**Hand-over after the visit to the robot club operator**

They run after-school robot clubs and small stage shows. Children build the robots, and the operator's own staff keep them running and pay for every repair. They want a two-legged humanoid robot kit with 17 servos, 400 kits a year.

**What it does**
- Walks, squats, waves and turns its head, playing stored moves and sound when called from a wireless gamepad.
- Holds 50 g hung on each hand, arms straight out. It needn't grip.

**Limits**
- At most 420 mm tall, to stand in their crates.
- At most 2.2 kg with its battery, so that a child can lift it.
- Children grab moving limbs. Hips, knees, ankles and shoulders must take 1.7 N m for a moment.
- Indoors on wood or vinyl floors, with several falls a day.

**Power**
- They own the packs and chargers: 3S lithium-polymer, 11.1 V, 1,000 mAh, 70 x 34 x 19 mm, with an XT30 plug and a JST XH balance plug.
- Plan on 42 W average at the servos when walking. One charge must give 12 minutes of walking.
- The pack is charged without opening the robot.
- One switch turns everything off, and a fall must not throw it.

**Repairs**
- Any servo can be changed with small hand tools, without soldering.
- They want few kinds of spare part. At present they stock a drawer for each robot, and that annoys them most.

**Price**
- About €650 a kit, with no budget for a large set of tools.

How it is made, and by whom, is open.

---

**What the joints have to carry**

I size at the limit: 2.2 kg plus 50 g on each hand, 2.3 kg in all.

- Hip roll, on one foot with the hips 64 mm apart: 2.3 × 9.81 × 0.032 = 0.72 N m.
- Knee, both feet down and thighs level, 63 mm lever: 1.15 × 9.81 × 0.063 = 0.71 N m. On one leg it is 1.42 N m.
- Ankle, before the foot tips: 1.47 N m over the toe (65 mm) and 1.08 N m over the outer edge (48 mm).
- Hip pitch, holding a straight leg level: 0.35 kg at about 100 mm, 0.34 N m.
- Shoulder, arm straight out: two 60 g servos taken at the elbow (63 mm) and 50 g at 154 mm give 0.15 N m, plus a little for the sheet. The elbow carries less.
- Neck: it turns about a vertical axis, so weight puts no torque on it.

**Decisions**

1. **Five servos in each leg, three in each arm, one in the neck.** Each leg has hip roll and pitch, knee, and ankle pitch and roll. That lets the body sway over one foot with both soles flat: 203 mm from ankle to hip × sin 10° = 35 mm at the hips, past the 32 mm to the ankle. The legs shift less, but the flat sole reaches 26 mm back toward the middle. Hip yaw would help turning, but it would take two servos from the arms.

2. **One servo for all 17 axes.** It has a standard 40 x 20 mm case, metal gears, two ball bearings, 1.7 N m at stall, about 0.85 N m lasting and 375°/s. The lasting loads above fit within 0.85 N m; the one-leg knee bend and ankle tipping are short peaks within 1.7 N m. Small servos for neck and elbows would save mass but add spares. Seventeen weigh 1.02 kg, about half the allowance.

3. **Hold the joint on both sides.** The case has a rear pivot for an idler disc opposite the horn. Fourteen joints carry a fork on both. Neck and shoulder pitch have no room for an outer support and hang on the shaft.

4. **Folded sheet for the limbs.** Milled brackets miss the price, and moulded ones need a tool for each shape. Laser-cut, folded aluminium 5052 avoids both. One joint bracket serves ten places, 4,000 a year. Its base is 20.5 mm from the axis, its ears are 22.5 mm wide and its sheet is 1.5 mm.

5. **Thigh and upper arm as two servos tail to tail between flat plates.** Two folded holders base to base would make 68 mm between axes and need four bends. Flat plates make 63.3 mm and need none. The plates kink by 26°. At 110° of knee bend, the bracket is then 97° from the servo's nose, and its corner passes 7.5 mm from the case instead of 4 mm. The lead runs there. The hip pitch loses 13° by the same kink and still clears its case by 6 mm. A child's finger fits into these gaps too, and the corner, 22 mm from the axis, can press on it with 1.7 / 0.022 = 77 N. Before release every forked joint needs a guard, not yet drawn, that keeps out a child-size test finger as the joint moves; its shape, and what it costs in travel and room for the lead, are to be worked out.

6. **A wide foot under a low ankle.** The roll axis is 14 mm above the floor. The foot measures 80 x 127 mm and reaches 51 mm outward but only 29 mm inward, which leaves 6 mm between the feet.

7. **A torso of two plates.** Front and rear plates, 2 mm thick, clasp the hip and shoulder servos. The pack lies between them on a shelf. From the hip servos' tails (30 mm above the hip axis) to the shoulder servos (58 mm) there are 28 mm for shelf, foam, pack and strap, with under 2 mm left at the top.

8. **The neck servo upside down in the head.** The shoulder servos' cases stand only 8 to 17 mm apart, so a 20 mm case can't go between them. Standing it under the same head would add 44.5 mm, making 421 mm. Inside the head it adds nothing.

9. **A switching converter to 6 V.** Walking takes 42 W / 6 V = 7 A. A linear regulator would draw all 7 A from the pack and empty it in 8.6 minutes. The switching unit draws about 4 A, for 15 minutes. It gives 25 A lasting and 50 A peak; the servos take 17 A at rated torque and 34 A all stalled. Each servo socket has its own resettable fuse, so a short circuit in one lead doesn't stop the rest.

10. **Four ABS mouldings.** Chest, back and two head halves cover boards and wiring. At 400 sets a year, two-plate moulds without slides should pay their way against printing and painting, which isn't costed yet. So every opening lies along the draw or leans 3° as a shut-off.

**How each family is made**

- Brackets, hands and feet: laser, brake, white powder coat. Bends have a 1.5 mm inside radius; the foot's tabs get relief slots.
- Torso plates, shelf and neck bracket: 2 mm sheet, so that an M2 thread is one diameter long; black anodised.
- Limb plates and top plate: flat 1.5 mm blanks, black anodised.
- Shells: 2 mm walls with 1° draft.
- Controller and eye board: FR4, soldered.
- Bought: servos with horns and idlers, converter, gamepad receiver, sound module with memory card, speaker, switch, 15 A fuse, screws.

**Leads**

Each servo has one three-core lead to its own socket. Leads are clipped close to the case where a bracket swings past, tied at the torso, and looped behind the hip or shoulder for travel. The ankle and elbow leads are longer than the servo's 300 mm, so six 150 mm extensions are needed. Neck and eye leads slide through grommets in the top plate.

**Building and repair**

1. Centre each servo; fit horn and idler. The spline and four holes give 3.6° steps, and the controller stores the remainder as trim.
2. Bolt brackets into crossed pairs; build thighs and upper arms.
3. Build each leg from the foot up, and each arm with its hand.
4. Build the torso on the rear plate: hip and shoulder servos, shelf with pack, front plate, top plate with neck servo.
5. Fit arms, legs, boards and head; plug in the leads; close the shells.

Limb servos come out by their screws and plug. The hip roll servos slide down out of the torso plates once the leg is off. For the two at the shoulders, the head, arms, legs, chest shell and front plate come off, and the plate swings aside on its power leads. The head lifts off after two screws, with the back cover open and the eyes' plug pulled. Cable ties are cut and renewed.

**Check against the brief**

- 17 servos: met.
- Height: met, 377 mm against 420 mm.
- Mass: 1.84 kg plus the 88 g pack and about 40 g for thicker brackets = 1.97 kg. That leaves 0.23 kg for the finger guards; to be weighed with them.
- 50 g on each hand: met on torque, 0.15 N m against 0.85 N m.
- 1.7 N m: missed. The servos reach it only at stall on a full 6 V, to be measured behind the longest lead, and the brackets don't take it. If the horn's ear takes it all, it twists the joint bracket's base across three holes: 3 × 1,700 / (15.9 × 1.5²) = 143 MPa in shear, against about 110 MPa at yield. The idler's ear could share the load only through side force on its pivot, and no sum shows that this is enough. At 0.85 N m it is 71 MPa. The ankle and shoulder brackets, with two holes across, reach 3 × 1,700 / (18.1 × 1.5²) = 125 MPa at 1.7 N m. Before release all three brackets must be 2 mm sheet, at 80 MPa or less, which isn't drawn yet. The hip's ear would then stand 0.5 mm further out. In either sheet the fingertips strike it as the elbow swings about 16° inward; tips 1.5 mm shorter would still strike the thicker one at about 17°. The room between hand and hip is to be worked out, with longer screws where two bases are bolted together and the leads' room, and the brackets are then to be tested.
- Children grab moving limbs: missed for their fingers, which the forked joints can pinch until the guards of decision 5 are worked out. Fingers can also be caught between arm and body, where the controller's travel limits must leave room for one, and between the legs. There limits can't do it, as the feet stand only 6 mm apart: a guard or a wider stance is to be worked out before release.
- 42 W and 12 minutes: not shown. The 15 minutes calculated drain the pack fully; at the usual 80% they shrink to 12, with nothing spare. Time the walk down to the 10.5 V warning before release; if it falls short, the stored walk must draw less.
- Their pack, charged in place: met; both plugs are at the left side.
- Switch: it cuts everything, met. Its rocker lies 0.9 mm below the cover's face, so a flat floor can't reach it; falls onto edges are to be tested.
- Servo changes without soldering: met for limbs, hips and neck; to be tested at the shoulders, where the front plate hangs on its power leads.
- Few kinds of spare: met; one servo serves 17 joints, one bracket ten places and one limb plate eight.
- Moves, sound and gamepad: provided for; the walk is to be tested.
- Falls: to be tested.
- Wood and vinyl floors: grip isn't shown. The soles are smooth coated sheet without pads; if they slip or scratch in a trial, they need rubber ones.
- Built by children: to be tried in a club. The soldered boards, switch and battery socket, the torso plates with their pressed-in nuts and standoffs, and the cemented head must come ready-made.
- €650, and no large set of tools: not costed. One servo, one main bracket, folded sheet and slide-free moulds serve both; the parts list and the four moulds must be priced before release.

**Trade-offs I accept**

- There is no balance sensor, so a push can topple it.
- There are no brakes, so it sinks when switched off.
- Without hip yaw it turns by shuffling.
- Inward leg and arm travel is limited by the other leg or the body.
- Brackets have no locating pins and are squared by hand as they are tightened.
- With every servo stalled the pack gives 26 A, which the 15 A fuse bears only for moments.

design.py (build123d, millimetres) builds the pieces and their assembly, and ends with product, the parts list, where each made piece names the folder of its shop programs. Its other words: bodies: what moves as one, the first standing still; joins: how the copies of a body hold; joints: a tree, each at 0 in the pose drawn; cables: drawn only; order: each copy with the way it comes from, and how far; show: about six seconds of the product at work; yearly: how many are made in a year; spec: the ratings, loads, sizes and flows of such a product; drives: what moves each axis; tools: tool points with their payload; balances: it walks, flies, swims or balances. Part 1 of 2:

FILE: design.py
"""A humanoid kit with 17 servos. It faces -y; its left side is +x."""

import math
from collections import defaultdict
from functools import cache
from itertools import accumulate

from build123d import *


# Sheet and screws
SHEET, FRAME = 1.5, 2  # brackets; the frame, whose M2 threads are one diameter long
BEND_R, BEND, FRAME_BEND = SHEET, 2 * SHEET, 2 * FRAME  # the inside radius is one thickness, so a right-angle bend takes two off each outside size
M2, M2_CLOSE, M2_CLEAR, M2_PILOT, M3, M3_CLEAR = 2, 2.2, 2.4, 1.6, 3, 3.4
PILOT_BOSS_D, LEAD_IN, CLINCH_D = 4.4, 0.4, 4.2  # M3 self-clinching nuts and standoffs

# Servo: standard 40 x 20 case with a rear pivot; z along the shaft from the case's middle, x toward the tail
SERVO_NOSE, SERVO_TAIL, SERVO_W, DECK = 10, 30, 20, 19
SERVO_SEAMS = (8.5, -7)
BOSS_D, BOSS_H, LOBE_D, LOBE_X, LOBE_DIMPLE_D = 14, 1.5, 8, 13.5, 4.5
CASE_EDGE, CASE_SCREW_X, CASE_SCREW_D = 0.5, -7.25, 3  # the bevel leads the case in between two ears
PIVOT_D, PIVOT_H = 6, 4
COLLAR_D, SPLINE_D, SPLINE_ROOT, SPLINE_TEETH = 7, 5.9, 5.4, 25  # standard 25T servo spline
GROMMET_Z, GROMMET_L, GROMMET_W = -13, 2, 5
MOUNT_Y, MOUNT_X, MOUNT_DEPTH = 7.25, (13.5, 20, 27), 5
MOUNT_END = (MOUNT_X[2], 0)
MOUNT_HOLES = [(x, s * MOUNT_Y) for x in MOUNT_X for s in (1, -1)] + [MOUNT_END]
MOUNT_SCREWS = [(MOUNT_X[1], MOUNT_Y), (MOUNT_X[1], -MOUNT_Y), MOUNT_END]
MOUNT_EDGE, NOTCH_D = 10.5, 9  # a plate on a servo ends this far from the shaft, notched round the gear lobe
STALL_NM, RATED_NM, SERVO_SPEED = 1.7, 0.85, 375

# Horn and idler, both sold with the servo
FORK = 25.5  # from the servo's middle to the faces of horn and idler
HORN_D, HORN_T, HORN_HUB_D, HORN_H, HORN_CHAMFER = 20, 3, 9, 3.8, 0.5
SPLINE_GRIP, SPLINE_MOUTH = 0.02, 6.2  # the horn is a push fit, without backlash
SCREW_CIRCLE, CENTRE_HOLE = 14, 8
IDLER_D, IDLER_T, IDLER_WEB, IDLER_RIM, IDLER_HUB_D = 19, 4, 2, 1.4, 10
IDLER_PLAY, IDLER_RECESS_D, IDLER_BOSS_H = 0.2, 7.4, 5
# The idler slides on its pivot: pushed in, it gives a coated fork room to pass, and the ear's screws then draw it out to the ear
IDLER_FLOAT_IN, IDLER_FLOAT_OUT = 0.6, 0.4

# Brackets and limbs
EAR_W, REACH, SHOULDER_REACH, ANKLE_REACH = 22.5, 20.5, 22, 23.5  # reach: from the axis to the outside of the base
SPARE_HOLES = [(s * 14, y) for s in (1, -1) for y in (-6, 0, 6)]
LIMB_LEG, LIMB_KINK = 32.5, 26  # two servos tail to tail
LIMB = 2 * LIMB_LEG * math.cos(math.radians(LIMB_KINK / 2))
SHIN = 54.5
HOLDER_REACH = SHIN - REACH
SEAT_PLAY = 0.2  # each side of the servo in shin holder and foot, for the powder coat and the brake's scatter

# Axes
LEG_X, LEG_LEAN, ANKLE_Z, ANKLE_SETBACK = 32, 2, 14, 10
HIP_PITCH_Z = ANKLE_Z + ANKLE_REACH + REACH + (SHIN + LIMB) * math.cos(math.radians(LEG_LEAN))
HIP_Z = HIP_PITCH_Z + 2 * REACH  # heights on the torso count from here
SHOULDER_X, SHOULDER_H, SHOULDER_TILT, ARM_SPREAD = 71, 96, 7, 18

# Foot, about the ankle roll servo: x outward, y to the heel
FOOT_IN, FOOT_OUT, FOOT_TOE, FOOT_HEEL, FOOT_CLIP, FOOT_HOLE_IN = -29, 51, -75, 52, (20, 8.5), 10
FOOT_RIM_H, FOOT_RIM_LOW, FOOT_DIP = 10, 7, (-34, -9)
TAB_FROM, TAB_TO, TAB_H, LUG_W, RELIEF = 9, 30.5, 9.7, 7, 2
FOOT_SCREWS = [MOUNT_END, (MOUNT_X[2], -MOUNT_Y)]
CASE_SCREW = (MOUNT_X[2], MOUNT_Y)  # a black screw stands in the servo's corner above the front tab
HEEL_SCREWS = [(x, -MOUNT_Y) for x in MOUNT_X[:2]]  # further screws in the rear tab

# Hand: x from the wrist to the tip, z inward from its back
HAND_W, HAND_OUT, HAND_L, WRIST_L = 48, 14.5, 55, 22
FINGER = [(19, 3), (19, 9, 6), (67, 32.5, 5.5), (44.5, 3)]
TIP_ANGLES, TIP_LENGTHS = (40, 50), (17, 6.5)

# Torso frame
TOP_H, TOP_W, PLATE_Y = 108, 85, DECK + FRAME
FLANGE_SPAN, PLATE_SLANT = (-9, 36), 55  # along the shoulder servo, from its shaft
LIP_X, LIP_L, TOP_SCREW = (15, 38), 8.5, (20, 13)
LEAD_NOTCH_H, NECK_HOLE, WIRE_HOLE, WIRE_HOLE_D, GROMMET_LIP = 98, (8.5, 14), (15.6, 23.6), 10, 1.2
SHELF_H, SHELF_L, SHELF_TAB, SHELF_SCREW = 34, 70, (18, 12.5), (5.5, 25)
TIE_W, TIE_T, TIE_H, TIE_SPAN, TIE_DEPTH, ARM_TIE_Y, ARM_LEAD_X = 2.5, 1, 14.5, 10.2, 6.5, 42, 36

# Chest shell
WALL, DRAFT = 2, 1
CHEST_Y, CHEST_CROWN_Y, CHEST_CROWN_R, CHEST_CROWN_H = -31, -48, 330, 62
CHEST_EDGE = [(42.5, 105, 2), (50, 54, 30), (50, 13.5, 2), (23, 8, 1), (15, -7.5, 22)]
SHIELD_FOOT = [(0, 103, 0), (32, 103, 0), (40.5, 93, -92), (37.7, 61, -99), (28.6, 23, -109), (19, 3, -125), (0, -6, -180)]  # x, height, heading
SHIELD_TOP = [(0, 98.5, 0), (27, 98.5, 0), (34.5, 90, -93), (31, 61, -100), (24.5, 33, -109), (16.5, 20.5, -140), (0, 15.3, -180)]
SHIELD_TOP_Y, SHIELD_R, SHIELD_ROOT_R = -46, 5, 2
SKIRT_END = (18, 34)  # the skirt runs out between these heights, clear of the hip brackets
SKIRT_ROOT_R, SKIRT_CORNER_R = WALL / 2, 1.5  # inside, where the skirt meets the flange and at its two upper corners
VENTS, VENT_W = [(4.5, 19.5, 42.4), (3.7, 16.3, 35.2), (2.7, 14.5, 28)], 3  # from x, to x, height
CHEST_SCREWS = [(35, 100.5, 16), (44, 17.5, 12)]  # x, height, length
CHEST_BOSS_D, CHEST_WELL_D, CHEST_CORE_D = 5.6, 4, 3.4

# Back cover
BACK_W, BACK_TOP, BACK_BOTTOM, BACK_SHOULDER_Y, BACK_FACE_W, BACK_R = 88, 109, 15, 46, 76, 4
ARM_NOTCH, PORT_NOTCH, POWER_NOTCH, LEG_NOTCH = (88, 14, 16), (69.5, 14, 15), (27, 14, 18), (10.5, 13, 15)  # middle, width, depth
BACK_VENTS, BACK_VENT_L = (62, 69, 76, 83), 36
SWITCH_H, SWITCH_BODY, SWITCH_TAB = 31, (19, 12.7), (3.5, 17.1)
SWITCH_WELL, SWITCH_DEPTH = (23, 17), 6  # the rocker lies below the cover's face, where a fall or a table can't throw it

# Head, from the face of the neck horn
HEAD_CROWN, HEAD_EDGE, HEAD_JAW, HEAD_CHIN = 52, (20.7, 49.3), (16.8, 8), 2.5
HEAD_FACE_Y, HEAD_SEAM_Y, HEAD_FACE_R, HEAD_BROW, HEAD_CORNER_R, HEAD_JAW_R, HEAD_EDGE_R = -25, 2, 45, (41, 4), 4, 6, 3
HEAD_BACK_Y = SERVO_TAIL + 1 + FRAME + WALL
NECK_WINDOW, HEAD_LIP = (29, -13.5), 1.5
SHUT_OFF = 3  # the lean of an opening's sides, along which core and cavity shut on each other
HEAD_RIB, HEAD_RIB_PLAY, DRIVER_D = 0.9, 0.3, 4
EYE_X, EYE_H, EYE_D = 12.7, 29.5, 3  # the lamps stand in holes, not behind a translucent wall
EYE_BOARD, EYE_BOARD_Y, EYE_SCREW_X = (30, 11), -18.2, 6
NECK_TOP, NECK_DROP, NECK_SCREW = FORK + DECK + FRAME, 15, (5, 35)
EYE_CLIP_Y = -5  # where the eyes' lead is held on the cheek
NECK_MOUNT = [(x, s * MOUNT_Y) for x in MOUNT_X[:2] for s in (1, -1)]

# Electrics; heights from the hip axis, places on the controller from its middle as seen from behind
PCB, PITCH, PIN, CONTACT, PIN_HOLE = 1.6, 2.54, 0.64, 0.6, 1
BOARD, BOARD_H, BOARD_SCREW, BOARD_HOLE_D = (80, 56), 73, (32.5, 23.5), 3.2
SPACER_L, PILLAR_L, EAR_T = 6, 28, 2
BACK_Y = PLATE_Y + SPACER_L + PCB + PILLAR_L + WALL
HEADER_H, HEADER_PITCH, PLUG_H = 2.5, 3, 14
LEG_JOINTS, ARM_JOINTS = ("hip roll", "hip pitch", "knee", "ankle pitch", "ankle roll"), ("shoulder roll", "elbow")
SIDES = {"left": 1, "right": -1}
CHANNELS = {  # place and turn of each three-pin header: signal, +6 V, ground along its x
    **{f"{side} {joint}": (-s * (15 + HEADER_PITCH * i), -23.5, -90) for side, s in SIDES.items() for i, joint in enumerate(LEG_JOINTS)},
    **{f"{side} {joint}": (-s * 25, 15.5 - HEADER_PITCH * i, 90 + 90 * s) for side, s in SIDES.items() for i, joint in enumerate(ARM_JOINTS)},
    **{name: (HEADER_PITCH * (i - 1.5), 21, 90) for i, name in enumerate(("left shoulder pitch", "neck", "eyes", "right shoulder pitch"))},
}
PORT_V = PORT_NOTCH[0] - BOARD_H  # USB looks out of the right side, the sound module's card out of the left
SOUND_AT, SOUND_TURN, SOUND_ROWS, RECEIVER_AT, SPEAKER_SOCKET_AT = (-29.5, PORT_V), -90, 17.78, (21, -2), (-11.5, 14)
CARD, CARD_Y, CARD_Z = (11, 15, 0.8), -4, 4.2  # micro SD
TERMINAL_AT, TERMINAL, POLE_PITCH, POLE_HOLE, POLE_ENTRY = (0, -21.5), (12.5, 21.5), 6.35, 1.6, 6  # poles: battery, 6 V, ground
BATTERY, STRAP, PAD_T = (70, 34, 19), (14, 1.2), 2
BALANCE_PLUG, BALANCE_AT = (12.3, 4.1, 7.5), (44.5, -1, 41)  # JST XH
CONVERTER, CONVERTER_H, CONVERTER_EARS = (55, 40, 18), 75, 63
SPEAKER, SPEAKER_H, SPEAKER_EARS = (30, 20, 10), 39, 36
XT30, XT30_HOOD, XT30_POLES = (5.2, 10.2), 6, 5
XT30_AT = (50.5, 28, 49)  # on a pigtail beside the frame, above the elbow's reach; it swings out on its leads to be pinched
FUSE, FUSE_AT, FUSE_EARS = (22, 11, 12), (22, 35.5), 28
CLIP_H, CLIP_FAR, CLIP_NEAR = 2, 20, 8  # a clipped lead lies this far off its servo's side; the clip stands so far along it from the shaft


# ---------------------------------------------------------------- shared features

def sin(a):
    return math.sin(math.radians(a))


def cos(a):
    return math.cos(math.radians(a))


def ring(start=0):
    """The four screws of a horn."""
    return [(SCREW_CIRCLE / 2 * cos(start + a), SCREW_CIRCLE / 2 * sin(start + a)) for a in range(0, 360, 90)]


def pair(x, y):
    return [(x, y), (-x, y)]


def four(x, y):
    return pair(x, y) + pair(x, -y)


def row(count, pitch=PITCH):
    return [pitch * (i - (count - 1) / 2) for i in range(count)]


def mirrored(half):
    """A whole outline from its corners on the +x side."""
    return half + [(-x, *rest) for x, *rest in half[::-1] if x]


def outline(corners):
    """A face through corners (x, y) or (x, y, radius)."""
    if sum(a[0] * b[1] - a[1] * b[0] for a, b in zip(corners, corners[1:] + corners[:1])) < 0:
        corners = corners[::-1]
    face = Face(Wire.make_polygon([c[:2] for c in corners]))
    for x, y, *radius in corners:
        if radius:
            face = face.fillet_2d(radius[0], [face.vertices().sort_by_distance((x, y, 0))[0]])
    return face


def holes(d, places):
    """Round holes in the open sketch."""
    with Locations(*places):
        Circle(d / 2, mode=Mode.SUBTRACT)


def post(d, z0, z1, places=((0, 0),), mode=Mode.ADD):
    """Upright cylinders on the open part."""
    with Locations(*[(x, y, (z0 + z1) / 2) for x, y in places]):
        Cylinder(d / 2, abs(z1 - z0), mode=mode)


def bore(d, z0, z1, places=((0, 0),)):
    post(d, z0, z1, places, Mode.SUBTRACT)


def block(length, width, z0, z1, places=((0, 0),), mode=Mode.ADD):
    with Locations(*[(x, y, (z0 + z1) / 2) for x, y in places]):
        Box(length, width, abs(z1 - z0), mode=mode)


def edge_at(x, y, outward):
    """The place of a bend on a flat sheet: x along the edge, y outward at that angle."""
    return Plane((x, y, 0), x_dir=(sin(outward), -cos(outward), 0), z_dir=(0, 0, 1))


def fold(edge, length, angle=90, t=SHEET):
    """Adds a bend, centred on edge, to the open part, and gives the plane on which the flange is sketched."""
    hinge = Axis(edge.origin + edge.z_dir * 2 * t, edge.x_dir)
    revolve(Face.make_rect(length, t, Plane(edge.origin + edge.z_dir * t / 2, edge.x_dir, edge.y_dir)), hinge, angle)
    up = edge.z_dir * cos(angle) - edge.y_dir * sin(angle)
    return Plane(hinge.position - up * 2 * t, edge.x_dir, up)


def spline_outline(grip=0):
    steps = 2 * SPLINE_TEETH
    return [((d := (SPLINE_ROOT if i % 2 else SPLINE_D) - grip) / 2 * cos(360 * i / steps), d / 2 * sin(360 * i / steps)) for i in range(steps)]


# ---------------------------------------------------------------- joint

def make_servo_case():
    middle = (SERVO_TAIL - SERVO_NOSE) / 2
    with BuildPart() as case:
        with BuildSketch(Plane.XY.offset(-DECK)), Locations((middle, 0)):
            RectangleRounded(SERVO_NOSE + SERVO_TAIL, SERVO_W, 1.2)
        extrude(amount=2 * DECK)
        chamfer(case.faces().filter_by(Plane.XY).edges(), CASE_EDGE)
        with BuildSketch(Plane.XZ):
            add(outline([(-BOSS_D / 2 - 0.2, DECK), (-SERVO_NOSE, DECK), (-SERVO_NOSE, DECK - 2.5)]))
        extrude(amount=SERVO_W, both=True, mode=Mode.SUBTRACT)
        for z in SERVO_SEAMS:
            with BuildSketch(Plane.XY.offset(z)), Locations((middle, 0)):
                Rectangle(2 * SERVO_TAIL, 2 * SERVO_W)
                RectangleRounded(SERVO_NOSE + SERVO_TAIL - 0.5, SERVO_W - 0.5, 1, mode=Mode.SUBTRACT)
            extrude(amount=0.3, mode=Mode.SUBTRACT)
        with BuildSketch(Plane.XY.offset(DECK)):
            Circle(BOSS_D / 2)
            SlotCenterPoint((LOBE_X / 2, 0), (LOBE_X, 0), LOBE_D)
        extrude(amount=BOSS_H)
        bore(LOBE_DIMPLE_D, DECK + BOSS_H - 0.3, DECK + BOSS_H, [(LOBE_X, 0)])
        heads = [(CASE_SCREW_X, s * MOUNT_Y) for s in (1, -1)]
        bore(CASE_SCREW_D + 0.5, -DECK, 1.5 - DECK, heads)
        post(CASE_SCREW_D, 0.3 - DECK, 1.5 - DECK, heads)
        for size in ((1.8, 0.4), (0.4, 1.8)):
            block(*size, -DECK, 1 - DECK, heads, Mode.SUBTRACT)
        post(PIVOT_D, -DECK, -DECK - PIVOT_H)
        chamfer(case.edges().sort_by(Axis.Z)[0], LEAD_IN)
        block(GROMMET_L, GROMMET_W, GROMMET_Z - GROMMET_W / 2, GROMMET_Z + GROMMET_W / 2, [(-SERVO_NOSE - GROMMET_L / 2, 0)])
        bore(COLLAR_D + 0.06, DECK - 6, DECK + BOSS_H)
        bore(M3, -DECK - PIVOT_H, -DECK + 4)
        for s in (1, -1):
            bore(M2, s * DECK, s * (DECK - MOUNT_DEPTH), MOUNT_HOLES)
    return case.part


def make_servo_output():
    with BuildPart() as shaft:
        post(COLLAR_D, DECK - 5.9, FORK - HORN_H)
        with BuildSketch(Plane.XY.offset(FORK - HORN_H)):
            add(outline(spline_outline()))
        extrude(amount=HORN_H - 0.3)
        with BuildSketch(Plane.XZ):
            add(outline([(SPLINE_D / 2 - LEAD_IN, FORK - 0.3), (SPLINE_D / 2 + LEAD_IN, FORK - 0.3), (SPLINE_D / 2 + LEAD_IN, FORK - 0.3 - 2 * LEAD_IN)]))
        revolve(axis=Axis.Z, mode=Mode.SUBTRACT)
        bore(M3, FORK - 7.5, FORK)
    return shaft.part


def make_horn():
    """z = 0 is the face that takes the bracket."""
    with BuildPart() as horn:
        post(HORN_D, 0, HORN_T)
        post(HORN_HUB_D, HORN_T, HORN_H)
        rims = horn.edges().filter_by(GeomType.CIRCLE)
        chamfer(rims.filter_by(lambda e: e.radius > HORN_HUB_D or e.center().Z > HORN_T + 0.1), HORN_CHAMFER)
        with BuildSketch():
            add(outline(spline_outline(SPLINE_GRIP)))
        extrude(amount=HORN_H, mode=Mode.SUBTRACT)
        with Locations((0, 0, HORN_H)):
            CounterSinkHole(1, SPLINE_MOUTH / 2, counter_sink_angle=90)
        bore(M2, 0, HORN_T, ring())
    return horn.part


def make_idler():
    """z = 0 is the face that takes the bracket."""
    length, recess = FORK - DECK - IDLER_FLOAT_IN, FORK - DECK - PIVOT_H + IDLER_FLOAT_OUT
    rim, hub, hole, draft = IDLER_D / 2, IDLER_HUB_D / 2, (PIVOT_D + IDLER_PLAY) / 2, math.tan(math.radians(DRAFT))
    with BuildPart() as idler:
        with BuildSketch(Plane.XZ):
            add(outline([(IDLER_RECESS_D / 2, 0), (rim - LEAD_IN, 0), (rim, LEAD_IN), (rim - draft * (IDLER_T - LEAD_IN), IDLER_T), (hub, IDLER_T),
                         (hub - draft * (length - IDLER_T), length), (hole + LEAD_IN, length), (hole, length - LEAD_IN), (hole, recess), (IDLER_RECESS_D / 2, recess)]))
        revolve(axis=Axis.Z)
        with BuildSketch(Plane.XY.offset(IDLER_T)) as pockets:
            Circle(IDLER_D / 2 - IDLER_RIM)
            Circle(IDLER_HUB_D / 2 + 0.3, mode=Mode.SUBTRACT)
            holes(PILOT_BOSS_D, ring())
            fillet(pockets.vertices(), 0.7)
        extrude(amount=IDLER_WEB - IDLER_T, mode=Mode.SUBTRACT)
        fillet(idler.edges().filter_by_position(Axis.Z, IDLER_WEB - 0.01, IDLER_WEB + 0.01), 0.5)
        post(PILOT_BOSS_D - 0.4, IDLER_T, IDLER_BOSS_H, ring())
        bore(M2_PILOT, 0, IDLER_BOSS_H, ring())
    return idler.part


# ---------------------------------------------------------------- sheet pieces

def u_bracket(reach, pattern_x=0, centre_hole=True, spare=()):
    """A fork over horn and idler: base on z = 0, axis along x at z = reach."""
    flat = FORK - BEND_R
    with BuildPart() as bracket:
        with BuildSketch():
            Rectangle(2 * flat, EAR_W)
            holes(M2_CLOSE, [(pattern_x + x, y) for x, y in ring(45)] + list(spare))
            if centre_hole:
                holes(CENTRE_HOLE, [(pattern_x, 0)])
        extrude(amount=SHEET)
        for s in (1, -1):
            with BuildSketch(fold(edge_at(s * flat, 0, 90 - 90 * s), EAR_W)):
                Rectangle(EAR_W, reach - BEND, align=(Align.CENTER, Align.MIN))
                with Locations((0, reach - BEND)):
                    Circle(EAR_W / 2)
                    holes(CENTRE_HOLE, [(0, 0)])
                    holes(M2_CLOSE, ring())
            extrude(amount=SHEET)
    return bracket.part


def make_joint_bracket():
    return u_bracket(REACH, spare=SPARE_HOLES)


def make_ankle_bracket():
    return u_bracket(ANKLE_REACH, pattern_x=ANKLE_SETBACK, centre_hole=False)


def make_shoulder_bracket():
    return u_bracket(SHOULDER_REACH)


def servo_seat(at, places=MOUNT_HOLES):
    """Cuts the lobe's notch and the screw holes for a servo at that place out of the open sketch."""
    with Locations(at):
        SlotCenterPoint((LOBE_X / 2, 0), (LOBE_X, 0), NOTCH_D, mode=Mode.SUBTRACT)
        holes(M2_CLEAR, places)


def make_limb_plate():
    """The two axes lie on x; the kink points to +y."""
    a, half = LIMB_KINK / 2, SERVO_W / 2
    along = lambda x, y: (LIMB / 2 - x * cos(a) + y * sin(a), x * sin(a) + y * cos(a))
    kink = LIMB_LEG * sin(a)
    with BuildPart() as plate:
        with BuildSketch():
            add(outline(mirrored([(0, kink + half / cos(a), 30), (*along(MOUNT_EDGE, half), 1), (*along(MOUNT_EDGE, -half), 1), (0, kink - half / cos(a), 10)])))
            servo_seat(Location((-LIMB / 2, 0), a))
            servo_seat(Location((LIMB / 2, 0), 180 - a))
        extrude(amount=SHEET)
    return plate.part


def make_shin_holder():
    """A fork on the servo's own faces: base on z = 0, shaft along x at z = HOLDER_REACH."""
    flat, half, top = DECK + SEAT_PLAY - BEND_R, SERVO_W / 2, HOLDER_REACH - MOUNT_EDGE - BEND
    with BuildPart() as holder:
        with BuildSketch():
            Rectangle(2 * flat, SERVO_W)
            holes(M2_CLOSE, ring(45))
            holes(CENTRE_HOLE, [(0, 0)])
        extrude(amount=SHEET)
        for s in (1, -1):
            with BuildSketch(fold(edge_at(s * flat, 0, 90 - 90 * s), SERVO_W)):
                add(outline(mirrored([(half, 0), (half, top, 1)])))
                servo_seat(Location((0, HOLDER_REACH - BEND), -90))
            extrude(amount=SHEET)
    return holder.part


def make_left_foot():
    """A sole with turned-up edges; two tabs, bent up out of a window, hold the ankle roll servo."""
    x0, x1, (clip_x, clip_y) = FOOT_IN + BEND, FOOT_OUT - BEND, FOOT_CLIP
    y0, y1, root = FOOT_TOE + clip_y, FOOT_HEEL - clip_y, DECK + SEAT_PLAY + BEND
    with BuildPart() as foot:
        with BuildSketch():
            add(outline([(x0, y0), (FOOT_IN + clip_x, FOOT_TOE, 3), (FOOT_OUT - clip_x, FOOT_TOE, 3), (x1, y0),
                         (x1, y1), (FOOT_OUT - clip_x, FOOT_HEEL, 3), (FOOT_IN + clip_x, FOOT_HEEL, 3), (x0, y1)]))
            holes(M3_CLEAR, [(x, y) for x in (FOOT_IN + FOOT_HOLE_IN, FOOT_OUT - FOOT_HOLE_IN) for y in (FOOT_TOE + FOOT_HOLE_IN, FOOT_HEEL - FOOT_HOLE_IN)])
            with Locations(((TAB_FROM + TAB_TO) / 2, 0)):
                Rectangle(TAB_TO - TAB_FROM, 2 * root, mode=Mode.SUBTRACT)
            with Locations((TAB_FROM - RELIEF / 2, 0), (TAB_TO + RELIEF / 2, 0)):
                SlotOverall(2 * (root + RELIEF), RELIEF, rotation=90, mode=Mode.SUBTRACT)
        extrude(amount=SHEET)
        high, low = FOOT_RIM_H - BEND, FOOT_RIM_LOW - BEND
        rim = [(y0, 0), (y0 + 4, high, 2), (FOOT_DIP[0] - 2, high, 1), (FOOT_DIP[0], low, 1), (FOOT_DIP[1], low, 1), (FOOT_DIP[1] + 2, high, 1), (y1 - 4, high, 2), (y1, 0)]
        for x, s in ((x1, 1), (x0, -1)):
            with BuildSketch(fold(edge_at(x, (y0 + y1) / 2, 90 - 90 * s), y1 - y0)):
                add(outline([(s * ((y0 + y1) / 2 - y), *rest) for y, *rest in rim]))
            extrude(amount=SHEET)
        middle, axis = (TAB_FROM + TAB_TO) / 2, ANKLE_Z - BEND
        tab = [(TAB_FROM, 0), (TAB_FROM, TAB_H - BEND, 1.5), (TAB_TO - LUG_W, TAB_H - BEND, 2), (TAB_TO - LUG_W, axis + LUG_W / 2, 3), (TAB_TO, axis + LUG_W / 2, 3), (TAB_TO, 0)]
        for s in (1, -1):
            with BuildSketch(fold(edge_at(middle, -s * root, 90 * s), TAB_TO - TAB_FROM)):
                add(outline([(s * (x - middle), *rest) for x, *rest in tab]))
                holes(M2_CLEAR, [(s * (x - middle), axis + y) for x, y in FOOT_SCREWS + HEEL_SCREWS])
            extrude(amount=SHEET)
    return foot.part


def make_right_foot():
    with BuildPart() as foot:
        add(make_left_foot())
        mirror(about=Plane.YZ, mode=Mode.REPLACE)
    return foot.part


def make_hand():
    width = HAND_W - 2 * BEND
    with BuildPart() as hand:
        with BuildSketch(), Locations((BEND, 0)):
            Rectangle(HAND_L - BEND, width, align=(Align.MIN, Align.CENTER))
        extrude(amount=SHEET)
        with BuildSketch(fold(edge_at(BEND, 0, 180), width)):
            add(outline(mirrored([(width / 2, 0), (width / 2, WRIST_L, 3)])))
            with Locations((0, HAND_OUT - BEND)):
                holes(M2_CLOSE, ring(45))
                holes(CENTRE_HOLE, [(0, 0)])
        extrude(amount=SHEET)
        start, end = FINGER[0][0], FINGER[-1][0]
        for s in (1, -1):
            with BuildSketch(fold(edge_at((start + end) / 2, s * width / 2, 90 * s), end - start)):
                add(outline([(s * (x - (start + end) / 2), z - BEND, *r) for x, z, *r in FINGER]))
            extrude(amount=SHEET)
        knuckle = fold(edge_at(HAND_L, 0, 0), width, TIP_ANGLES[0])
        with BuildSketch(knuckle):
            Rectangle(width, TIP_LENGTHS[0], align=(Align.CENTER, Align.MIN))
        extrude(amount=SHEET)
        with BuildSketch(fold(Plane(knuckle.from_local_coords((0, TIP_LENGTHS[0])), knuckle.x_dir, knuckle.z_dir), width, TIP_ANGLES[1])):
            add(outline(mirrored([(width / 2, 0), (width / 2, TIP_LENGTHS[1], 2)])))
        extrude(amount=SHEET)
    return hand.part


def shoulder_point(out, down):
    """x and height of a point so far along the pitch servo's shaft from its middle, and so far toward its tail."""
    back = SHOULDER_REACH + FORK - out
    return SHOULDER_X - back * cos(SHOULDER_TILT) + down * sin(SHOULDER_TILT), SHOULDER_H - back * sin(SHOULDER_TILT) - down * cos(SHOULDER_TILT)


def torso_plate(lips, notch, openings):
    """Outer face on z = 0, y up from the hip axis. The side flanges hold the shoulder servos, the lips the top plate."""
    top, side, (a, b) = TOP_H - SHEET - FRAME_BEND, DECK - FRAME, FLANGE_SPAN
    waist = shoulder_point(side, PLATE_SLANT)
    corners = [(waist[0], MOUNT_EDGE, 3), (*waist, 20), shoulder_point(side, a), (LIP_X[1] + 1, top), *notch]
    with BuildPart() as plate:
        with BuildSketch():
            add(outline(mirrored(corners)))
            for s in (1, -1):
                servo_seat(Location((s * LEG_X, 0), 90), MOUNT_SCREWS)
            holes(M2_CLEAR, pair(*SHELF_SCREW))
            holes(WIRE_HOLE_D, pair(*WIRE_HOLE))
            for cut in openings:
                add(cut, mode=Mode.SUBTRACT)
        extrude(amount=FRAME)
        near, far = side - BOSS_D / 2 - 1, side - NOTCH_D / 2
        flange = [(a, 0), (a, near, 2), (MOUNT_EDGE - 3, near, 1), (MOUNT_EDGE, far, 1), (b, far, 2), (b, 0)]
        for s in (1, -1):
            x, h = shoulder_point(side, (a + b) / 2)
            with BuildSketch(fold(edge_at(s * x, h, 90 - s * (90 - SHOULDER_TILT)), b - a, t=FRAME)):
                add(outline([(s * (d - (a + b) / 2), *rest) for d, *rest in flange]))
                holes(M2_CLEAR, [(s * (d - (a + b) / 2), side - MOUNT_Y) for d in MOUNT_X[::2]])
            extrude(amount=FRAME)
        for x0, x1 in lips:
            with BuildSketch(fold(edge_at((x0 + x1) / 2, top, 90), x1 - x0, t=FRAME)):
                add(outline(mirrored([((x1 - x0) / 2, 0), ((x1 - x0) / 2, LIP_L, 2)])))
                holes(M2, [(x - (x0 + x1) / 2, y) for x, y in pair(TOP_SCREW[0], side - TOP_SCREW[1]) if x0 < x < x1])
            extrude(amount=FRAME)
    return plate.part


def discs(d, places):
    return [Face(Wire.make_circle(d / 2, Plane((x, y, 0)))) for x, y in places]


def make_front_plate():
    small = [p for x, h, _ in CHEST_SCREWS for p in pair(x, h)] + pair(SPEAKER_EARS / 2, SPEAKER_H)
    return torso_plate([(-LIP_X[1], LIP_X[1])], [], discs(M2, small) + discs(CLINCH_D, pair(CONVERTER_EARS / 2, CONVERTER_H)))


def make_rear_plate():
    notch = [(LIP_X[0], TOP_H - SHEET - FRAME_BEND), (LIP_X[0], LEAD_NOTCH_H, 2)]
    small = discs(M2, [(FUSE_AT[0] + d, FUSE_AT[1]) for d in row(2, FUSE_EARS)])
    ties = discs(M3_CLEAR, [p for d in row(2, TIE_SPAN) for p in pair(LEG_NOTCH[0] + d, TIE_H)])
    standoffs = discs(CLINCH_D, [(u, BOARD_H + v) for u, v in four(*BOARD_SCREW)])
    return torso_plate([LIP_X, (-LIP_X[1], -LIP_X[0])], notch, small + standoffs + ties)


def make_top_plate():
    with BuildPart() as plate:
        with BuildSketch():
            RectangleRounded(TOP_W, 2 * PLATE_Y, 2)
            holes(CENTRE_HOLE, [(0, 0)])
            holes(M2_CLOSE, ring(45))
            holes(M2_CLEAR, four(*TOP_SCREW))
            holes(WIRE_HOLE_D, pair(*NECK_HOLE))
        extrude(amount=SHEET)
    return plate.part


def make_battery_shelf():
    """The cross piece between the torso plates, upside down: the battery lies on z = 0."""
    flat, (width, depth) = DECK - FRAME_BEND, SHELF_TAB
    with BuildPart() as shelf:
        with BuildSketch():
            RectangleRounded(SHELF_L, 2 * flat, 2)
        extrude(amount=FRAME)
        for s in (1, -1):
            with BuildSketch(fold(edge_at(0, s * flat, 90 * s), width, t=FRAME)):
                add(outline(mirrored([(width / 2, 0), (width / 2, depth - FRAME_BEND, 2)])))
                holes(M2, pair(SHELF_SCREW[0], SHELF_H - SHELF_SCREW[1] - FRAME_BEND))
            extrude(amount=FRAME)
    return shelf.part


def make_neck_bracket():
    """An angle over the neck servo's back and tail: x from the shaft, outer face on z = 0."""
    end, half = HEAD_BACK_Y - WALL - FRAME_BEND, SERVO_W / 2
    with BuildPart() as bracket:
        with BuildSketch():
            add(outline([(end, half), (MOUNT_EDGE, half, 2), (MOUNT_EDGE, -half, 2), (end, -half)]))
            holes(M2_CLEAR, NECK_MOUNT)
        extrude(amount=FRAME)
        with BuildSketch(fold(edge_at(end, 0, 0), SERVO_W, t=FRAME)):
            add(outline(mirrored([(half, 0), (half, NECK_DROP - FRAME_BEND, 2)])))
            holes(M2, pair(NECK_SCREW[0], NECK_TOP - NECK_SCREW[1] - FRAME_BEND))
        extrude(amount=FRAME)
    return bracket.part


# ---------------------------------------------------------------- mouldings
# The chest and the face are drawn with y up and z toward the front (z = -y of the robot); wall > 0 gives the room inside.

def shield(wall):
    """The chest's raised shield on its flange."""
    closed = lambda half: half + [(-x, h, -turn) for x, h, turn in half[-2:0:-1]]
    foot, top = ([Vector(x, h, -y) for x, h, _ in closed(half)] for half, y in ((SHIELD_FOOT, CHEST_Y), (SHIELD_TOP, SHIELD_TOP_Y)))
    runs = [Vector(cos((a[2] + b[2]) / 2), sin((a[2] + b[2]) / 2)) for a, b in zip(closed(SHIELD_FOOT), closed(SHIELD_TOP))]
    rims = []
    for z in (-CHEST_Y - 4, -CHEST_CROWN_Y + 0.5):
        starts = [a + run.cross(b - a).normalized() * wall for a, b, run in zip(foot, top, runs)]
        points = [p + (b - a) * ((z - p.Z) / (b.Z - a.Z)) for p, a, b in zip(starts, foot, top)]
        spans = zip(points, points[1:] + points[:1], runs, runs[1:] + runs[:1])
        rims.append(Wire([Edge.make_bezier(p, p + u * (0.36 * (q - p).length), q - v * (0.36 * (q - p).length), q) for p, q, u, v in spans]))
    with BuildPart() as part:
        add(Solid.make_loft(rims, ruled=True))
        with Locations(Location((0, CHEST_CROWN_H, -CHEST_CROWN_Y - CHEST_CROWN_R), (90, 0, -90))):
            Sphere(CHEST_CROWN_R - wall, mode=Mode.INTERSECT)
        fillet(part.faces().filter_by(GeomType.SPHERE).edges(), SHIELD_R - wall)
        block(130, 150, DECK - 1, -CHEST_Y - wall, [(0, 50)])
        flange = part.faces().filter_by(Plane.XY).sort_by(Axis.Z)[-1]
        fillet(flange.inner_wires()[0].edges(), SHIELD_ROOT_R + wall)
    return part.part


@cache
def chest_body(wall):
    with BuildPart() as part:
        with BuildSketch(Plane.XY.offset(DECK)):
            add(outline(mirrored(CHEST_EDGE)))
            if wall:
                offset(amount=-wall)
        extrude(amount=-CHEST_CROWN_Y - DECK + 1, taper=DRAFT)
        add(shield(wall), mode=Mode.INTERSECT)
    return part.part


def chest_room():
    """The room inside the chest, rounded all along the skirt."""
    with BuildPart() as room:
        add(chest_body(WALL))
        skirt = lambda: room.faces().filter_by(lambda f: f.bounding_box().min.Z < PLATE_Y).edges()
        fillet(skirt().filter_by(lambda e: e.bounding_box().size.Z > WALL).sort_by(Axis.Y)[-2:], SKIRT_CORNER_R)
        fillet(skirt().filter_by(lambda e: e.bounding_box().min.Z > PLATE_Y and e.center().Y > SKIRT_END[0]), SKIRT_ROOT_R)
    return room.part


def chest_parting():
    """All that lies behind the chest's rim."""
    flange = -CHEST_Y - WALL
    with BuildPart() as part:
        with BuildSketch(Plane.YZ):
            add(outline([(-60, flange), (SKIRT_END[0], flange), (SKIRT_END[1], PLATE_Y), (160, PLATE_Y), (160, -20), (-60, -20)]))
        extrude(amount=100, both=True)
    return part.part


def chest_wells():
    """The room over the heads of the chest's screws."""
    with BuildPart() as part:
        for x, h, length in CHEST_SCREWS:
            with BuildSketch(Plane.XY.offset(DECK + length)), Locations(*pair(x, h)):
                Circle(CHEST_WELL_D / 2)
            extrude(amount=length, taper=-DRAFT)
    return part.part


def make_chest_shell():
    with BuildPart() as chest:
        add(chest_body(0))
        add(chest_room(), mode=Mode.SUBTRACT)
        add(chest_parting(), mode=Mode.SUBTRACT)
        with BuildPart(mode=Mode.PRIVATE) as bosses:
            for x, h, length in CHEST_SCREWS:
                with BuildSketch(Plane.XY.offset(PLATE_Y)), Locations(*pair(x, h)):
                    Circle(CHEST_BOSS_D / 2)
                extrude(amount=-CHEST_CROWN_Y - PLATE_Y, taper=-DRAFT * (1 if DECK + length <= -CHEST_Y else 2))
            add(chest_body(WALL / 2), mode=Mode.INTERSECT)
        add(bosses.part)
        with BuildPart(mode=Mode.SUBTRACT):
            add(chest_wells())
            for x, h, length in CHEST_SCREWS:
                with BuildSketch(Plane.XY.offset(DECK + length)), Locations(*pair(x, h)):
                    Circle(M2_CLOSE / 2)
                extrude(amount=-length, taper=-DRAFT)
                with BuildSketch(Plane.XY.offset(DECK + length - WALL)), Locations(*pair(x, h)):
                    Circle(CHEST_CORE_D / 2)
                extrude(amount=WALL - length, taper=-DRAFT / 2)
        with BuildSketch(Plane.XY.offset(-CHEST_CROWN_Y)):
            for x0, x1, h in VENTS:
                with Locations(*pair((x0 + x1) / 2, h)):
                    SlotOverall(x1 - x0, VENT_W)
        extrude(amount=-8, mode=Mode.SUBTRACT)
    return chest.part


@cache
def back_body(wall):
    """Drawn as seen from behind: y up, z to the rear."""
    slope, lean = math.tan(math.radians(DRAFT)), (BACK_W - BACK_FACE_W) / 2 / (BACK_Y - BACK_SHOULDER_Y)
    with BuildPart() as part:
        with BuildSketch(Plane.XY.offset(PLATE_Y)), Locations((0, (BACK_TOP + BACK_BOTTOM) / 2)):
            Rectangle(BACK_W - 2 * wall, BACK_TOP - BACK_BOTTOM - 2 * wall)
        extrude(amount=BACK_Y - PLATE_Y - wall, taper=DRAFT)
        x = BACK_W / 2 - slope * (BACK_SHOULDER_Y - PLATE_Y) - wall * math.hypot(1, lean)
        with BuildSketch(Plane.XZ):
            add(outline(mirrored([(x + lean * BACK_SHOULDER_Y, 0), (x - lean * (BACK_Y - BACK_SHOULDER_Y), BACK_Y)])))
        extrude(amount=-2 * BACK_TOP, mode=Mode.INTERSECT)
        fillet(part.edges().filter_by(lambda e: e.center().Z > PLATE_Y + 1), BACK_R - wall)
        with BuildPart(mode=Mode.SUBTRACT) as well:
            with BuildSketch(Plane.XY.offset(BACK_Y - SWITCH_DEPTH - wall)), Locations((0, SWITCH_H)):
                RectangleRounded(SWITCH_WELL[0] + 2 * wall, SWITCH_WELL[1] + 2 * wall, 1.5 + wall)
            extrude(amount=SWITCH_DEPTH + wall + 1, taper=-DRAFT)
            fillet(well.edges().group_by(Axis.Z)[0], 0.5 + wall)
    return part.part


@cache
def back_notches():
    """The ways for leads, the USB plug and the memory card, open toward the rim."""
    ways = [((s * BACK_W / 2, notch[0]), 0, notch) for s in (1, -1) for notch in (ARM_NOTCH, PORT_NOTCH)] + [((-BACK_W / 2, POWER_NOTCH[0]), 0, POWER_NOTCH)]
    ways += [((s * LEG_NOTCH[0], BACK_BOTTOM), 90, LEG_NOTCH) for s in (1, -1)]
    with BuildPart() as part:
        for at, turn, (_, width, depth) in ways:
            with BuildPart(mode=Mode.PRIVATE) as one:
                with BuildSketch(Plane.XY.offset(PLATE_Y - 1)), Locations(Location(at, turn)):
                    Rectangle(10, width)
                extrude(amount=depth + 1, taper=SHUT_OFF)
                fillet(one.edges().group_by(Axis.Z)[-1].sort_by(SortBy.LENGTH)[:2], 3)
            add(one.part)
    return part.part


def make_back_cover():
    with BuildPart() as cover:
        add(back_body(0))
        add(back_body(WALL), mode=Mode.SUBTRACT)
        add(back_notches(), mode=Mode.SUBTRACT)
        with BuildSketch(Plane.XY.offset(BACK_Y)):
            with Locations(*[(x, BOARD_H + y) for x, y in four(*BOARD_SCREW)]):
                Circle(M3_CLEAR / 2)
            with Locations(*[(0, h) for h in BACK_VENTS]):
                SlotOverall(BACK_VENT_L, VENT_W)
        extrude(amount=-WALL - 1, mode=Mode.SUBTRACT)
        with BuildSketch(Plane.XY.offset(BACK_Y - SWITCH_DEPTH)), Locations((0, SWITCH_H)):
            Rectangle(SWITCH_BODY[0] + 0.2, SWITCH_BODY[1] + 0.2)
        extrude(amount=-WALL - 1, mode=Mode.SUBTRACT)
    return cover.part


def head_outline(wall):
    """The head at its seam: an arched crown, tapering cheeks and a pointed chin."""
    left = lambda p: (-p[0], p[1])
    cheeks = Wire.make_polygon([left(HEAD_EDGE), left(HEAD_JAW), (0, HEAD_CHIN), HEAD_JAW, HEAD_EDGE], close=False)
    face = Face(Wire([*cheeks.edges(), Edge.make_three_point_arc(HEAD_EDGE, (0, HEAD_CROWN), left(HEAD_EDGE))]))
    face = face.fillet_2d(HEAD_CORNER_R, face.vertices().group_by(Axis.Y)[-1])
    face = face.fillet_2d(HEAD_JAW_R, [v for v in face.vertices() if v.Y < HEAD_JAW[1] + 1])
    return Face(face.outer_wire().offset_2d(-wall)) if wall else face


@cache
def face_body(wall):
    front, axis, (brow, fall) = -HEAD_FACE_Y - wall, -HEAD_FACE_Y - HEAD_FACE_R, HEAD_BROW
    brow_r = ((HEAD_CROWN - brow) ** 2 + fall ** 2) / (2 * fall) - wall
    with BuildPart() as part:
        extrude(Pos(0, 0, -HEAD_SEAM_Y) * head_outline(wall), HEAD_SEAM_Y + front + 1, dir=(0, 0, 1), taper=DRAFT)
        with BuildSketch(Plane.YZ):
            add(outline([(-5, axis), (brow + brow_r, axis), (brow + brow_r, front, brow_r), (-5, front)]))
        revolve(axis=Axis((0, 0, axis), (0, 1, 0)), mode=Mode.INTERSECT)
        sides = part.faces().filter_by(lambda f: f.bounding_box().min.Z < 0)
        fillet([e for e in sides.edges() if e.bounding_box().min.Z > 0], HEAD_EDGE_R - wall)
    return part.part


@cache
def skull_body(wall):
    with BuildPart() as part:
        extrude(Pos(0, 0, HEAD_SEAM_Y) * head_outline(wall), HEAD_BACK_Y - HEAD_SEAM_Y - wall, dir=(0, 0, 1), taper=DRAFT)
        fillet(part.edges().group_by(Axis.Z)[-1], HEAD_EDGE_R - wall)
    return part.part


def neck_window(seam, end):
    """The opening under the head, from the seam to z = end."""
    with BuildPart() as part:
        with BuildSketch(Plane.XY.offset(seam - HEAD_LIP - 0.5)):
            Rectangle(NECK_WINDOW[0], 2 * (HEAD_JAW[1] + 5))
        extrude(amount=end - seam + HEAD_LIP + 0.5, taper=SHUT_OFF)
    return part.part


def make_face_shell():
    """Two ribs under the crown straddle the neck servo's pivot, just over its back, and take a knock from above or from the side."""
    seam, board = -HEAD_SEAM_Y, -EYE_BOARD_Y
    with BuildPart() as shell:
        add(face_body(0))
        add(face_body(WALL), mode=Mode.SUBTRACT)
        with BuildSketch(Plane.XY.offset(seam)):
            add(head_outline(WALL / 2 + 0.05))
            add(head_outline(WALL), mode=Mode.SUBTRACT)
        extrude(amount=-HEAD_LIP)
        add(neck_window(seam, -NECK_WINDOW[1]), mode=Mode.SUBTRACT)
        with BuildPart(mode=Mode.PRIVATE) as ribs:
            with BuildSketch(Plane.XY.offset(seam)), Locations(*pair((PIVOT_D + HEAD_RIB) / 2 + HEAD_RIB_PLAY, FORK + DECK + HEAD_RIB_PLAY)):
                Rectangle(HEAD_RIB, 8, align=(Align.CENTER, Align.MIN))
            extrude(amount=HEAD_SEAM_Y - HEAD_FACE_Y, taper=-DRAFT / 2)
            add(face_body(WALL / 2), mode=Mode.INTERSECT)
        add(ribs.part)
        with BuildSketch(Plane.XY.offset(board)), Locations(*pair(EYE_SCREW_X, EYE_H)):
            Circle(PILOT_BOSS_D / 2)
        extrude(amount=5.5, taper=-DRAFT)
        bore(M2_PILOT, board, board + 5, pair(EYE_SCREW_X, EYE_H))
        bore(EYE_D + 0.2, board, -HEAD_FACE_Y, pair(EYE_X, EYE_H))
    return shell.part


def make_skull_shell():
    """With the head off, a driver reaches the eye board through the two larger holes."""
    with BuildPart() as shell:
        add(skull_body(0))
        add(skull_body(WALL), mode=Mode.SUBTRACT)
        with BuildSketch(Plane.XY.offset(HEAD_SEAM_Y)):
            add(head_outline(WALL / 2))
        extrude(amount=HEAD_LIP + 0.1, mode=Mode.SUBTRACT)
        add(neck_window(HEAD_SEAM_Y, HEAD_BACK_Y - WALL), mode=Mode.SUBTRACT)
        bore(M2_CLEAR, HEAD_BACK_Y - WALL, HEAD_BACK_Y, pair(*NECK_SCREW))
        bore(DRIVER_D, HEAD_BACK_Y - WALL, HEAD_BACK_Y, pair(EYE_SCREW_X, EYE_H))
    return shell.part


# ---------------------------------------------------------------- boards

def pins(at, count, pitch=PITCH, turn=0):
    return [(at[0] + d * cos(turn), at[1] + d * sin(turn)) for d in row(count, pitch)]


def turned(at, turn, points):
    return [(at[0] + x * cos(turn) - y * sin(turn), at[1] + x * sin(turn) + y * cos(turn)) for x, y in points]


SOUND_PINS = [(s * SOUND_ROWS / 2, s * y) for s in (-1, 1) for y in row(8)]
POLE_PINS = [(x, y) for y in row(2, 2 * PITCH) for x in row(3, POLE_PITCH)]


def make_controller():
    with BuildPart() as board:
        with BuildSketch():
            RectangleRounded(*BOARD, 3)
            holes(BOARD_HOLE_D, four(*BOARD_SCREW))
            holes(PIN_HOLE, [p for u, v, turn in CHANNELS.values() for p in pins((u, v), 3, turn=turn)] + pins(RECEIVER_AT, 6, turn=90)
                  + turned(SOUND_AT, SOUND_TURN, SOUND_PINS) + pins(SPEAKER_SOCKET_AT, 2, 2.5, 90))
            holes(POLE_HOLE, turned(TERMINAL_AT, 0, POLE_PINS))
        extrude(amount=PCB)
    return board.part


def make_eye_board():
    with BuildPart() as board:
        with BuildSketch():
            RectangleRounded(*EYE_BOARD, 2)
            holes(M2_CLOSE, pair(EYE_SCREW_X, 0))
            holes(0.9, [p for at in pair(EYE_X, 0) + [(0, 0)] for p in pins(at, 2, turn=90)])
        extrude(amount=PCB)
    return board.part


# ---------------------------------------------------------------- bought pieces

def screw(d, length, head_d, head_h, point=None, flange=0):
    """A cross-recessed pan head; the origin is under the head."""
    r, top = d / 2, head_d / 2
    tip = [(0.2, -length), (r, point - length)] if point else [(r - 0.12 * d, -length), (r, 0.12 * d - length)]
    rim = [(flange / 2, 0), (flange / 2, 0.5), (top, 0.5)] if flange else [(top, 0), (top, 0.45 * head_h)]
    with BuildPart() as part:
        with BuildSketch(Plane.XZ):
            add(outline([(0, -length), *tip, (r, 0), *rim, (0.6 * top, head_h), (0, head_h)]))
        revolve(axis=Axis.Z)
        with BuildSketch(Plane.XY.offset(head_h)):
            Rectangle(0.52 * head_d, 0.12 * head_d)
            Rectangle(0.12 * head_d, 0.52 * head_d)
        extrude(amount=-0.55 * head_h, mode=Mode.SUBTRACT)
    return part.part


def make_m2_screw(length):
    """JIS B 1111."""
    return screw(M2, length, 3.5, 1.3)


def make_m3_screw(length):
    return screw(M3, length, 5.6, 2.4)


def make_tapping_screw():
    return screw(M2, 6, 3.8, 1.66, point=1.6)


def make_centre_screw():
    return screw(M3, 6, 5.2, 1.5, flange=6.9)


def make_nut():
    with BuildPart() as nut:
        with BuildSketch():
            RegularPolygon(2, 6, major_radius=False)
            Circle(M2 / 2, mode=Mode.SUBTRACT)
        extrude(amount=1.6)
    return nut.part


def make_clinch_nut():
    with BuildPart() as part:
        post(6.3, 0, 1.5)
        post(CLINCH_D, -0.9, 0)
        bore(M3, -0.9, 1.5)
    return part.part


def make_spacer():
    with BuildPart() as part:
        post(CLINCH_D, 0, FRAME + SPACER_L)
        bore(M3, 0, FRAME + SPACER_L)
    return part.part


def make_pillar():
    with BuildPart() as part:
        with BuildSketch():
            RegularPolygon(2.5, 6, major_radius=False)
        extrude(amount=PILLAR_L)
        post(M3, 0, -6)
        bore(M3, PILLAR_L - 7, PILLAR_L)
    return part.part


def make_servo_header():
    with BuildPart() as part:
        block(3 * PITCH, 2.5, 0, HEADER_H)
        block(PIN, PIN, -3, HEADER_H + 6, pins((0, 0), 3))
    return part.part


def make_servo_plug():
    """JR pattern: two bevelled edges are its key."""
    with BuildPart() as part:
        block(7.9, 2.5, 0, PLUG_H)
        chamfer(part.edges().filter_by(Axis.Z).group_by(Axis.Y)[-1], 0.6)
        block(CONTACT, PIN, 0, 7, pins((0, 0), 3), Mode.SUBTRACT)
    return part.part


def make_terminal():
    """The wires enter from -y; each pole stands on two pins."""
    depth, height = TERMINAL
    with BuildPart() as part:
        block(3 * POLE_PITCH, depth, 0, height)
        chamfer(part.edges().filter_by(Axis.X).group_by(Axis.Z)[-1], 2)
        post(POLE_HOLE - 0.3, 0, -3.5, POLE_PINS)
        bore(4.5, height - 3, height, pins((0, 0), 3, POLE_PITCH))
        block(4, depth / 2, POLE_ENTRY - 2.6, POLE_ENTRY + 2.6, pins((0, -depth / 4), 3, POLE_PITCH), Mode.SUBTRACT)
    return part.part


def make_sound_module():
    """The card goes in from -y."""
    with BuildPart() as part:
        block(2.5, 8 * PITCH, 0, HEADER_H, pair(SOUND_ROWS / 2, 0))
        block(PIN, PIN, -3, 5, SOUND_PINS)
        block(20.6, 20.6, HEADER_H, HEADER_H + 1.2)
        block(14, 15, HEADER_H + 1.2, HEADER_H + 3, [(0, -2)])
        block(CARD[0] + 0.1, CARD[1], CARD_Z, CARD_Z + CARD[2] - 0.02, [(0, CARD_Y)], Mode.SUBTRACT)
    return part.part


def make_memory_card():
    with BuildPart() as part:
        block(*CARD[:2], 0, CARD[2])
        fillet(part.edges().filter_by(Axis.Z), 0.8)
    return part.part


def make_receiver_socket():
    with BuildPart() as part:
        block(2.5, 6 * PITCH, 0, 8.5)
        block(PIN, PIN, -3, 0, pins((0, 0), 6, turn=90))
        block(CONTACT, PIN, 2, 8.5, pins((0, 0), 6, turn=90), Mode.SUBTRACT)
    return part.part


def make_receiver():
    """z = 0 is the top of its socket."""
    with BuildPart() as part:
        block(2.5, 6 * PITCH, 0, HEADER_H)
        block(PIN, PIN, -6, 0, pins((0, 0), 6, turn=90))
        block(25, 18, HEADER_H, HEADER_H + 1.2, [(-10.5, 0)])
        block(14, 14, HEADER_H + 1.2, HEADER_H + 3.5, [(-10, 0)])
    return part.part


def make_speaker_socket():
    with BuildPart() as part:
        block(5.8, 7.4, 0, 7)
        block(4.2, 5.8, 1.5, 7, mode=Mode.SUBTRACT)
        block(PIN, PIN, -3, 6, pins((0, 0), 2, 2.5, 90))
    return part.part


def make_speaker_plug():
    with BuildPart() as part:
        block(4.1, 5.7, 1.5, 9)
        block(CONTACT, PIN, 1.5, 6.5, pins((0, 0), 2, 2.5, 90), Mode.SUBTRACT)
    return part.part


def eared(size, ears, hole):
    """A case with a screw ear at each end."""
    with BuildPart() as part:
        with BuildSketch():
            SlotCenterToCenter(ears, 2.4 * hole)
            holes(hole, pair(ears / 2, 0))
        extrude(amount=EAR_T)
        with BuildSketch():
            RectangleRounded(size[0], size[1], 1.5)
        extrude(amount=size[2])
    return part.part

def make_converter():
    with BuildPart() as part:
        add(eared(CONVERTER, CONVERTER_EARS, M3_CLEAR))
        block(2, CONVERTER[1], CONVERTER[2] - 3, CONVERTER[2], [(x, 0) for x in row(10, 4)], Mode.SUBTRACT)
    return part.part


def make_speaker():
    with BuildPart() as part:
        add(eared(SPEAKER, SPEAKER_EARS, M2_CLEAR))
        with BuildSketch(Plane.XY.offset(SPEAKER[2])):
            SlotOverall(SPEAKER[0] - 4, SPEAKER[1] - 4)
        extrude(amount=-1.5, taper=45, mode=Mode.SUBTRACT)
    return part.part


def make_fuse_holder():
    with BuildPart() as part:
        add(eared(FUSE, FUSE_EARS, M2_CLEAR))
        block(11, 3.8, FUSE[2], FUSE[2] + 2.5)
    return part.part


def make_battery_socket():
    """The mouth looks to -z; above z = 0 a hood covers the solder cups."""
    with BuildPart() as part:
        block(XT30[1], XT30[0], -8, XT30_HOOD)
        block(XT30[1] - 1.4, XT30[0] - 1.4, -8, -2.5, mode=Mode.SUBTRACT)
    return part.part


def make_battery_plug():
    with BuildPart() as part:
        block(XT30[1] - 1.36, XT30[0] - 1.4, -8, -2.5)
        block(XT30[1], XT30[0], -15, -8)
    return part.part


def make_balance_plug():
    """The lead enters at z = 0."""
    with BuildPart() as part:
        block(*BALANCE_PLUG[:2], 0, BALANCE_PLUG[2])
        block(1, 1, BALANCE_PLUG[2] - 5, BALANCE_PLUG[2], pins((0, 0), 4, 2.5), Mode.SUBTRACT)
    return part.part


def make_battery():
    with BuildPart() as part:
        block(*BATTERY[:2], 0, BATTERY[2])
        fillet(part.edges(), 2)
    return part.part


def make_battery_pad():
    with BuildPart() as part:
        block(SHELF_L, 2 * (DECK - FRAME_BEND), 0, PAD_T)
    return part.part


def make_grommet(sheet=FRAME):
    """The sheet lies below z = 0."""
    with BuildPart() as part:
        post(WIRE_HOLE_D, -sheet, 0)
        for z in (0, -sheet - GROMMET_LIP):
            post(WIRE_HOLE_D + 2 * GROMMET_LIP, z, z + GROMMET_LIP)
        bore(WIRE_HOLE_D - 2, -sheet - GROMMET_LIP, GROMMET_LIP)
        fillet(part.edges().filter_by(GeomType.CIRCLE).group_by(SortBy.RADIUS)[0], 1)
    return part.part


def make_leg_tie():
    """Through the rear plate, whose outer face is y = 0, and round the leads of one leg."""
    with BuildPart() as part:
        with BuildSketch(), Locations((0, (TIE_DEPTH - FRAME) / 2)):
            RectangleRounded(TIE_SPAN + TIE_T, TIE_DEPTH + FRAME + 2 * TIE_T, TIE_T + 0.3)
            RectangleRounded(TIE_SPAN - TIE_T, TIE_DEPTH + FRAME, 0.3, mode=Mode.SUBTRACT)
        extrude(amount=TIE_W / 2, both=True)
        block(4.5, 3.5, -2.2, 2.2, [(0, -FRAME - 1.75)])
    return part.part


def make_arm_tie():
    """Round a pillar at the origin and the two leads of one arm, which lie along x."""
    reach, inside = 11.5, 5.8
    with BuildPart() as part:
        with BuildSketch():
            SlotCenterPoint((reach / 2, 0), (reach, 0), inside + 2 * TIE_T)
            SlotCenterPoint((reach / 2, 0), (reach, 0), inside, mode=Mode.SUBTRACT)
        extrude(amount=TIE_W / 2, both=True)
        block(3.5, 4.5, -2.2, 2.2, [(reach + inside / 2 + 1.75, 0)])
    return part.part


def make_lead_clip():
    """The lead runs along x."""
    with BuildPart() as part:
        block(6, 10, 0, 1)
        block(4, 6, 1, CLIP_H + 1.5)
        block(4, 4, CLIP_H - 0.65, CLIP_H + 0.65, mode=Mode.SUBTRACT)
        block(4, 1, CLIP_H, CLIP_H + 1.5, mode=Mode.SUBTRACT)
    return part.part


def make_strap():
    """Round the battery and its shelf; z = 0 is the top of the shelf."""
    x0, x1, top, t = -BATTERY[0] / 2, BATTERY[0] / 2, PAD_T + BATTERY[2], STRAP[1]
    loop = lambda g: outline([(x0 - g, -FRAME - g, 0.01 + g), (x1 + g, -FRAME - g, 0.01 + g), (x1 + g, top + g, 2 + g), (x0 - g, top + g, 2 + g)])
    with BuildPart() as part:
        with BuildSketch(Plane.XZ):
            add(loop(t))
            add(loop(0), mode=Mode.SUBTRACT)
        extrude(amount=STRAP[0] / 2, both=True)
    return part.part


def make_switch():
    with BuildPart() as part:
        block(21, 15, 0, 2)
        block(*SWITCH_BODY, -11, 0)
        block(0.8, 4.8, -SWITCH_TAB[1], -11, pair(SWITCH_TAB[0], 0))
        with BuildSketch(Plane.XZ):
            add(outline([(-8.3, 2), (8.3, 2), (8.3, 5.1), (0, 3.1), (-8.3, 3.1)]))
        extrude(amount=5, both=True)
        with BuildSketch(Plane.XZ):
            for s in (1, -1):
                add(outline([(s * SWITCH_BODY[0] / 2, -WALL), (s * (SWITCH_BODY[0] / 2 + 0.6), -WALL), (s * SWITCH_BODY[0] / 2, -7)]))
        extrude(amount=2, both=True)
    return part.part


def make_eye_lamp():
    with BuildPart() as part:
        post(3.8, 0, 1)
        post(EYE_D, 1, 5.16)
        fillet(part.edges().sort_by(Axis.Z)[-1], 1.45)
        block(0.5, 0.5, -4, 0, pair(PITCH / 2, 0))
    return part.part


# ---------------------------------------------------------------- where everything goes, and in what order

X, Y, Z = Vector(1, 0, 0), Vector(0, 1, 0), Vector(0, 0, 1)
places, bodies, servos = defaultdict(list), defaultdict(list, torso=[]), {}
order, joins, joints, drives, tools = [], [], [], [], []


def listed(vector):
    return [round(v, 3) for v in vector]


def torso(x, y, height):
    return Vector(x, y, HIP_Z + height)


def on(plane, x=0, y=0, z=0, flip=False):
    """A place on a plane; flip turns it over about its x."""
    return Plane(plane.from_local_coords((x, y, z)), plane.x_dir, -plane.z_dir if flip else plane.z_dir)


def copy(piece, body, plane):
    places[piece].append(plane.location)
    bodies[body].append(name := f"{piece}-{len(places[piece])}")
    return name


def put(names, way=None, travel=60):
    return {"put": [names] if isinstance(names, str) else names, **({"from": listed(way), "travel": travel} if way else {})}


def fit(piece, body, plane, points=((0, 0),), travel=25):
    """Copies that come down onto the plane at these points."""
    return put([copy(piece, body, on(plane, x, y)) for x, y in points], plane.z_dir, travel)


def group(name, steps):
    order.append({"group": name, "steps": steps})
    return "@" + name
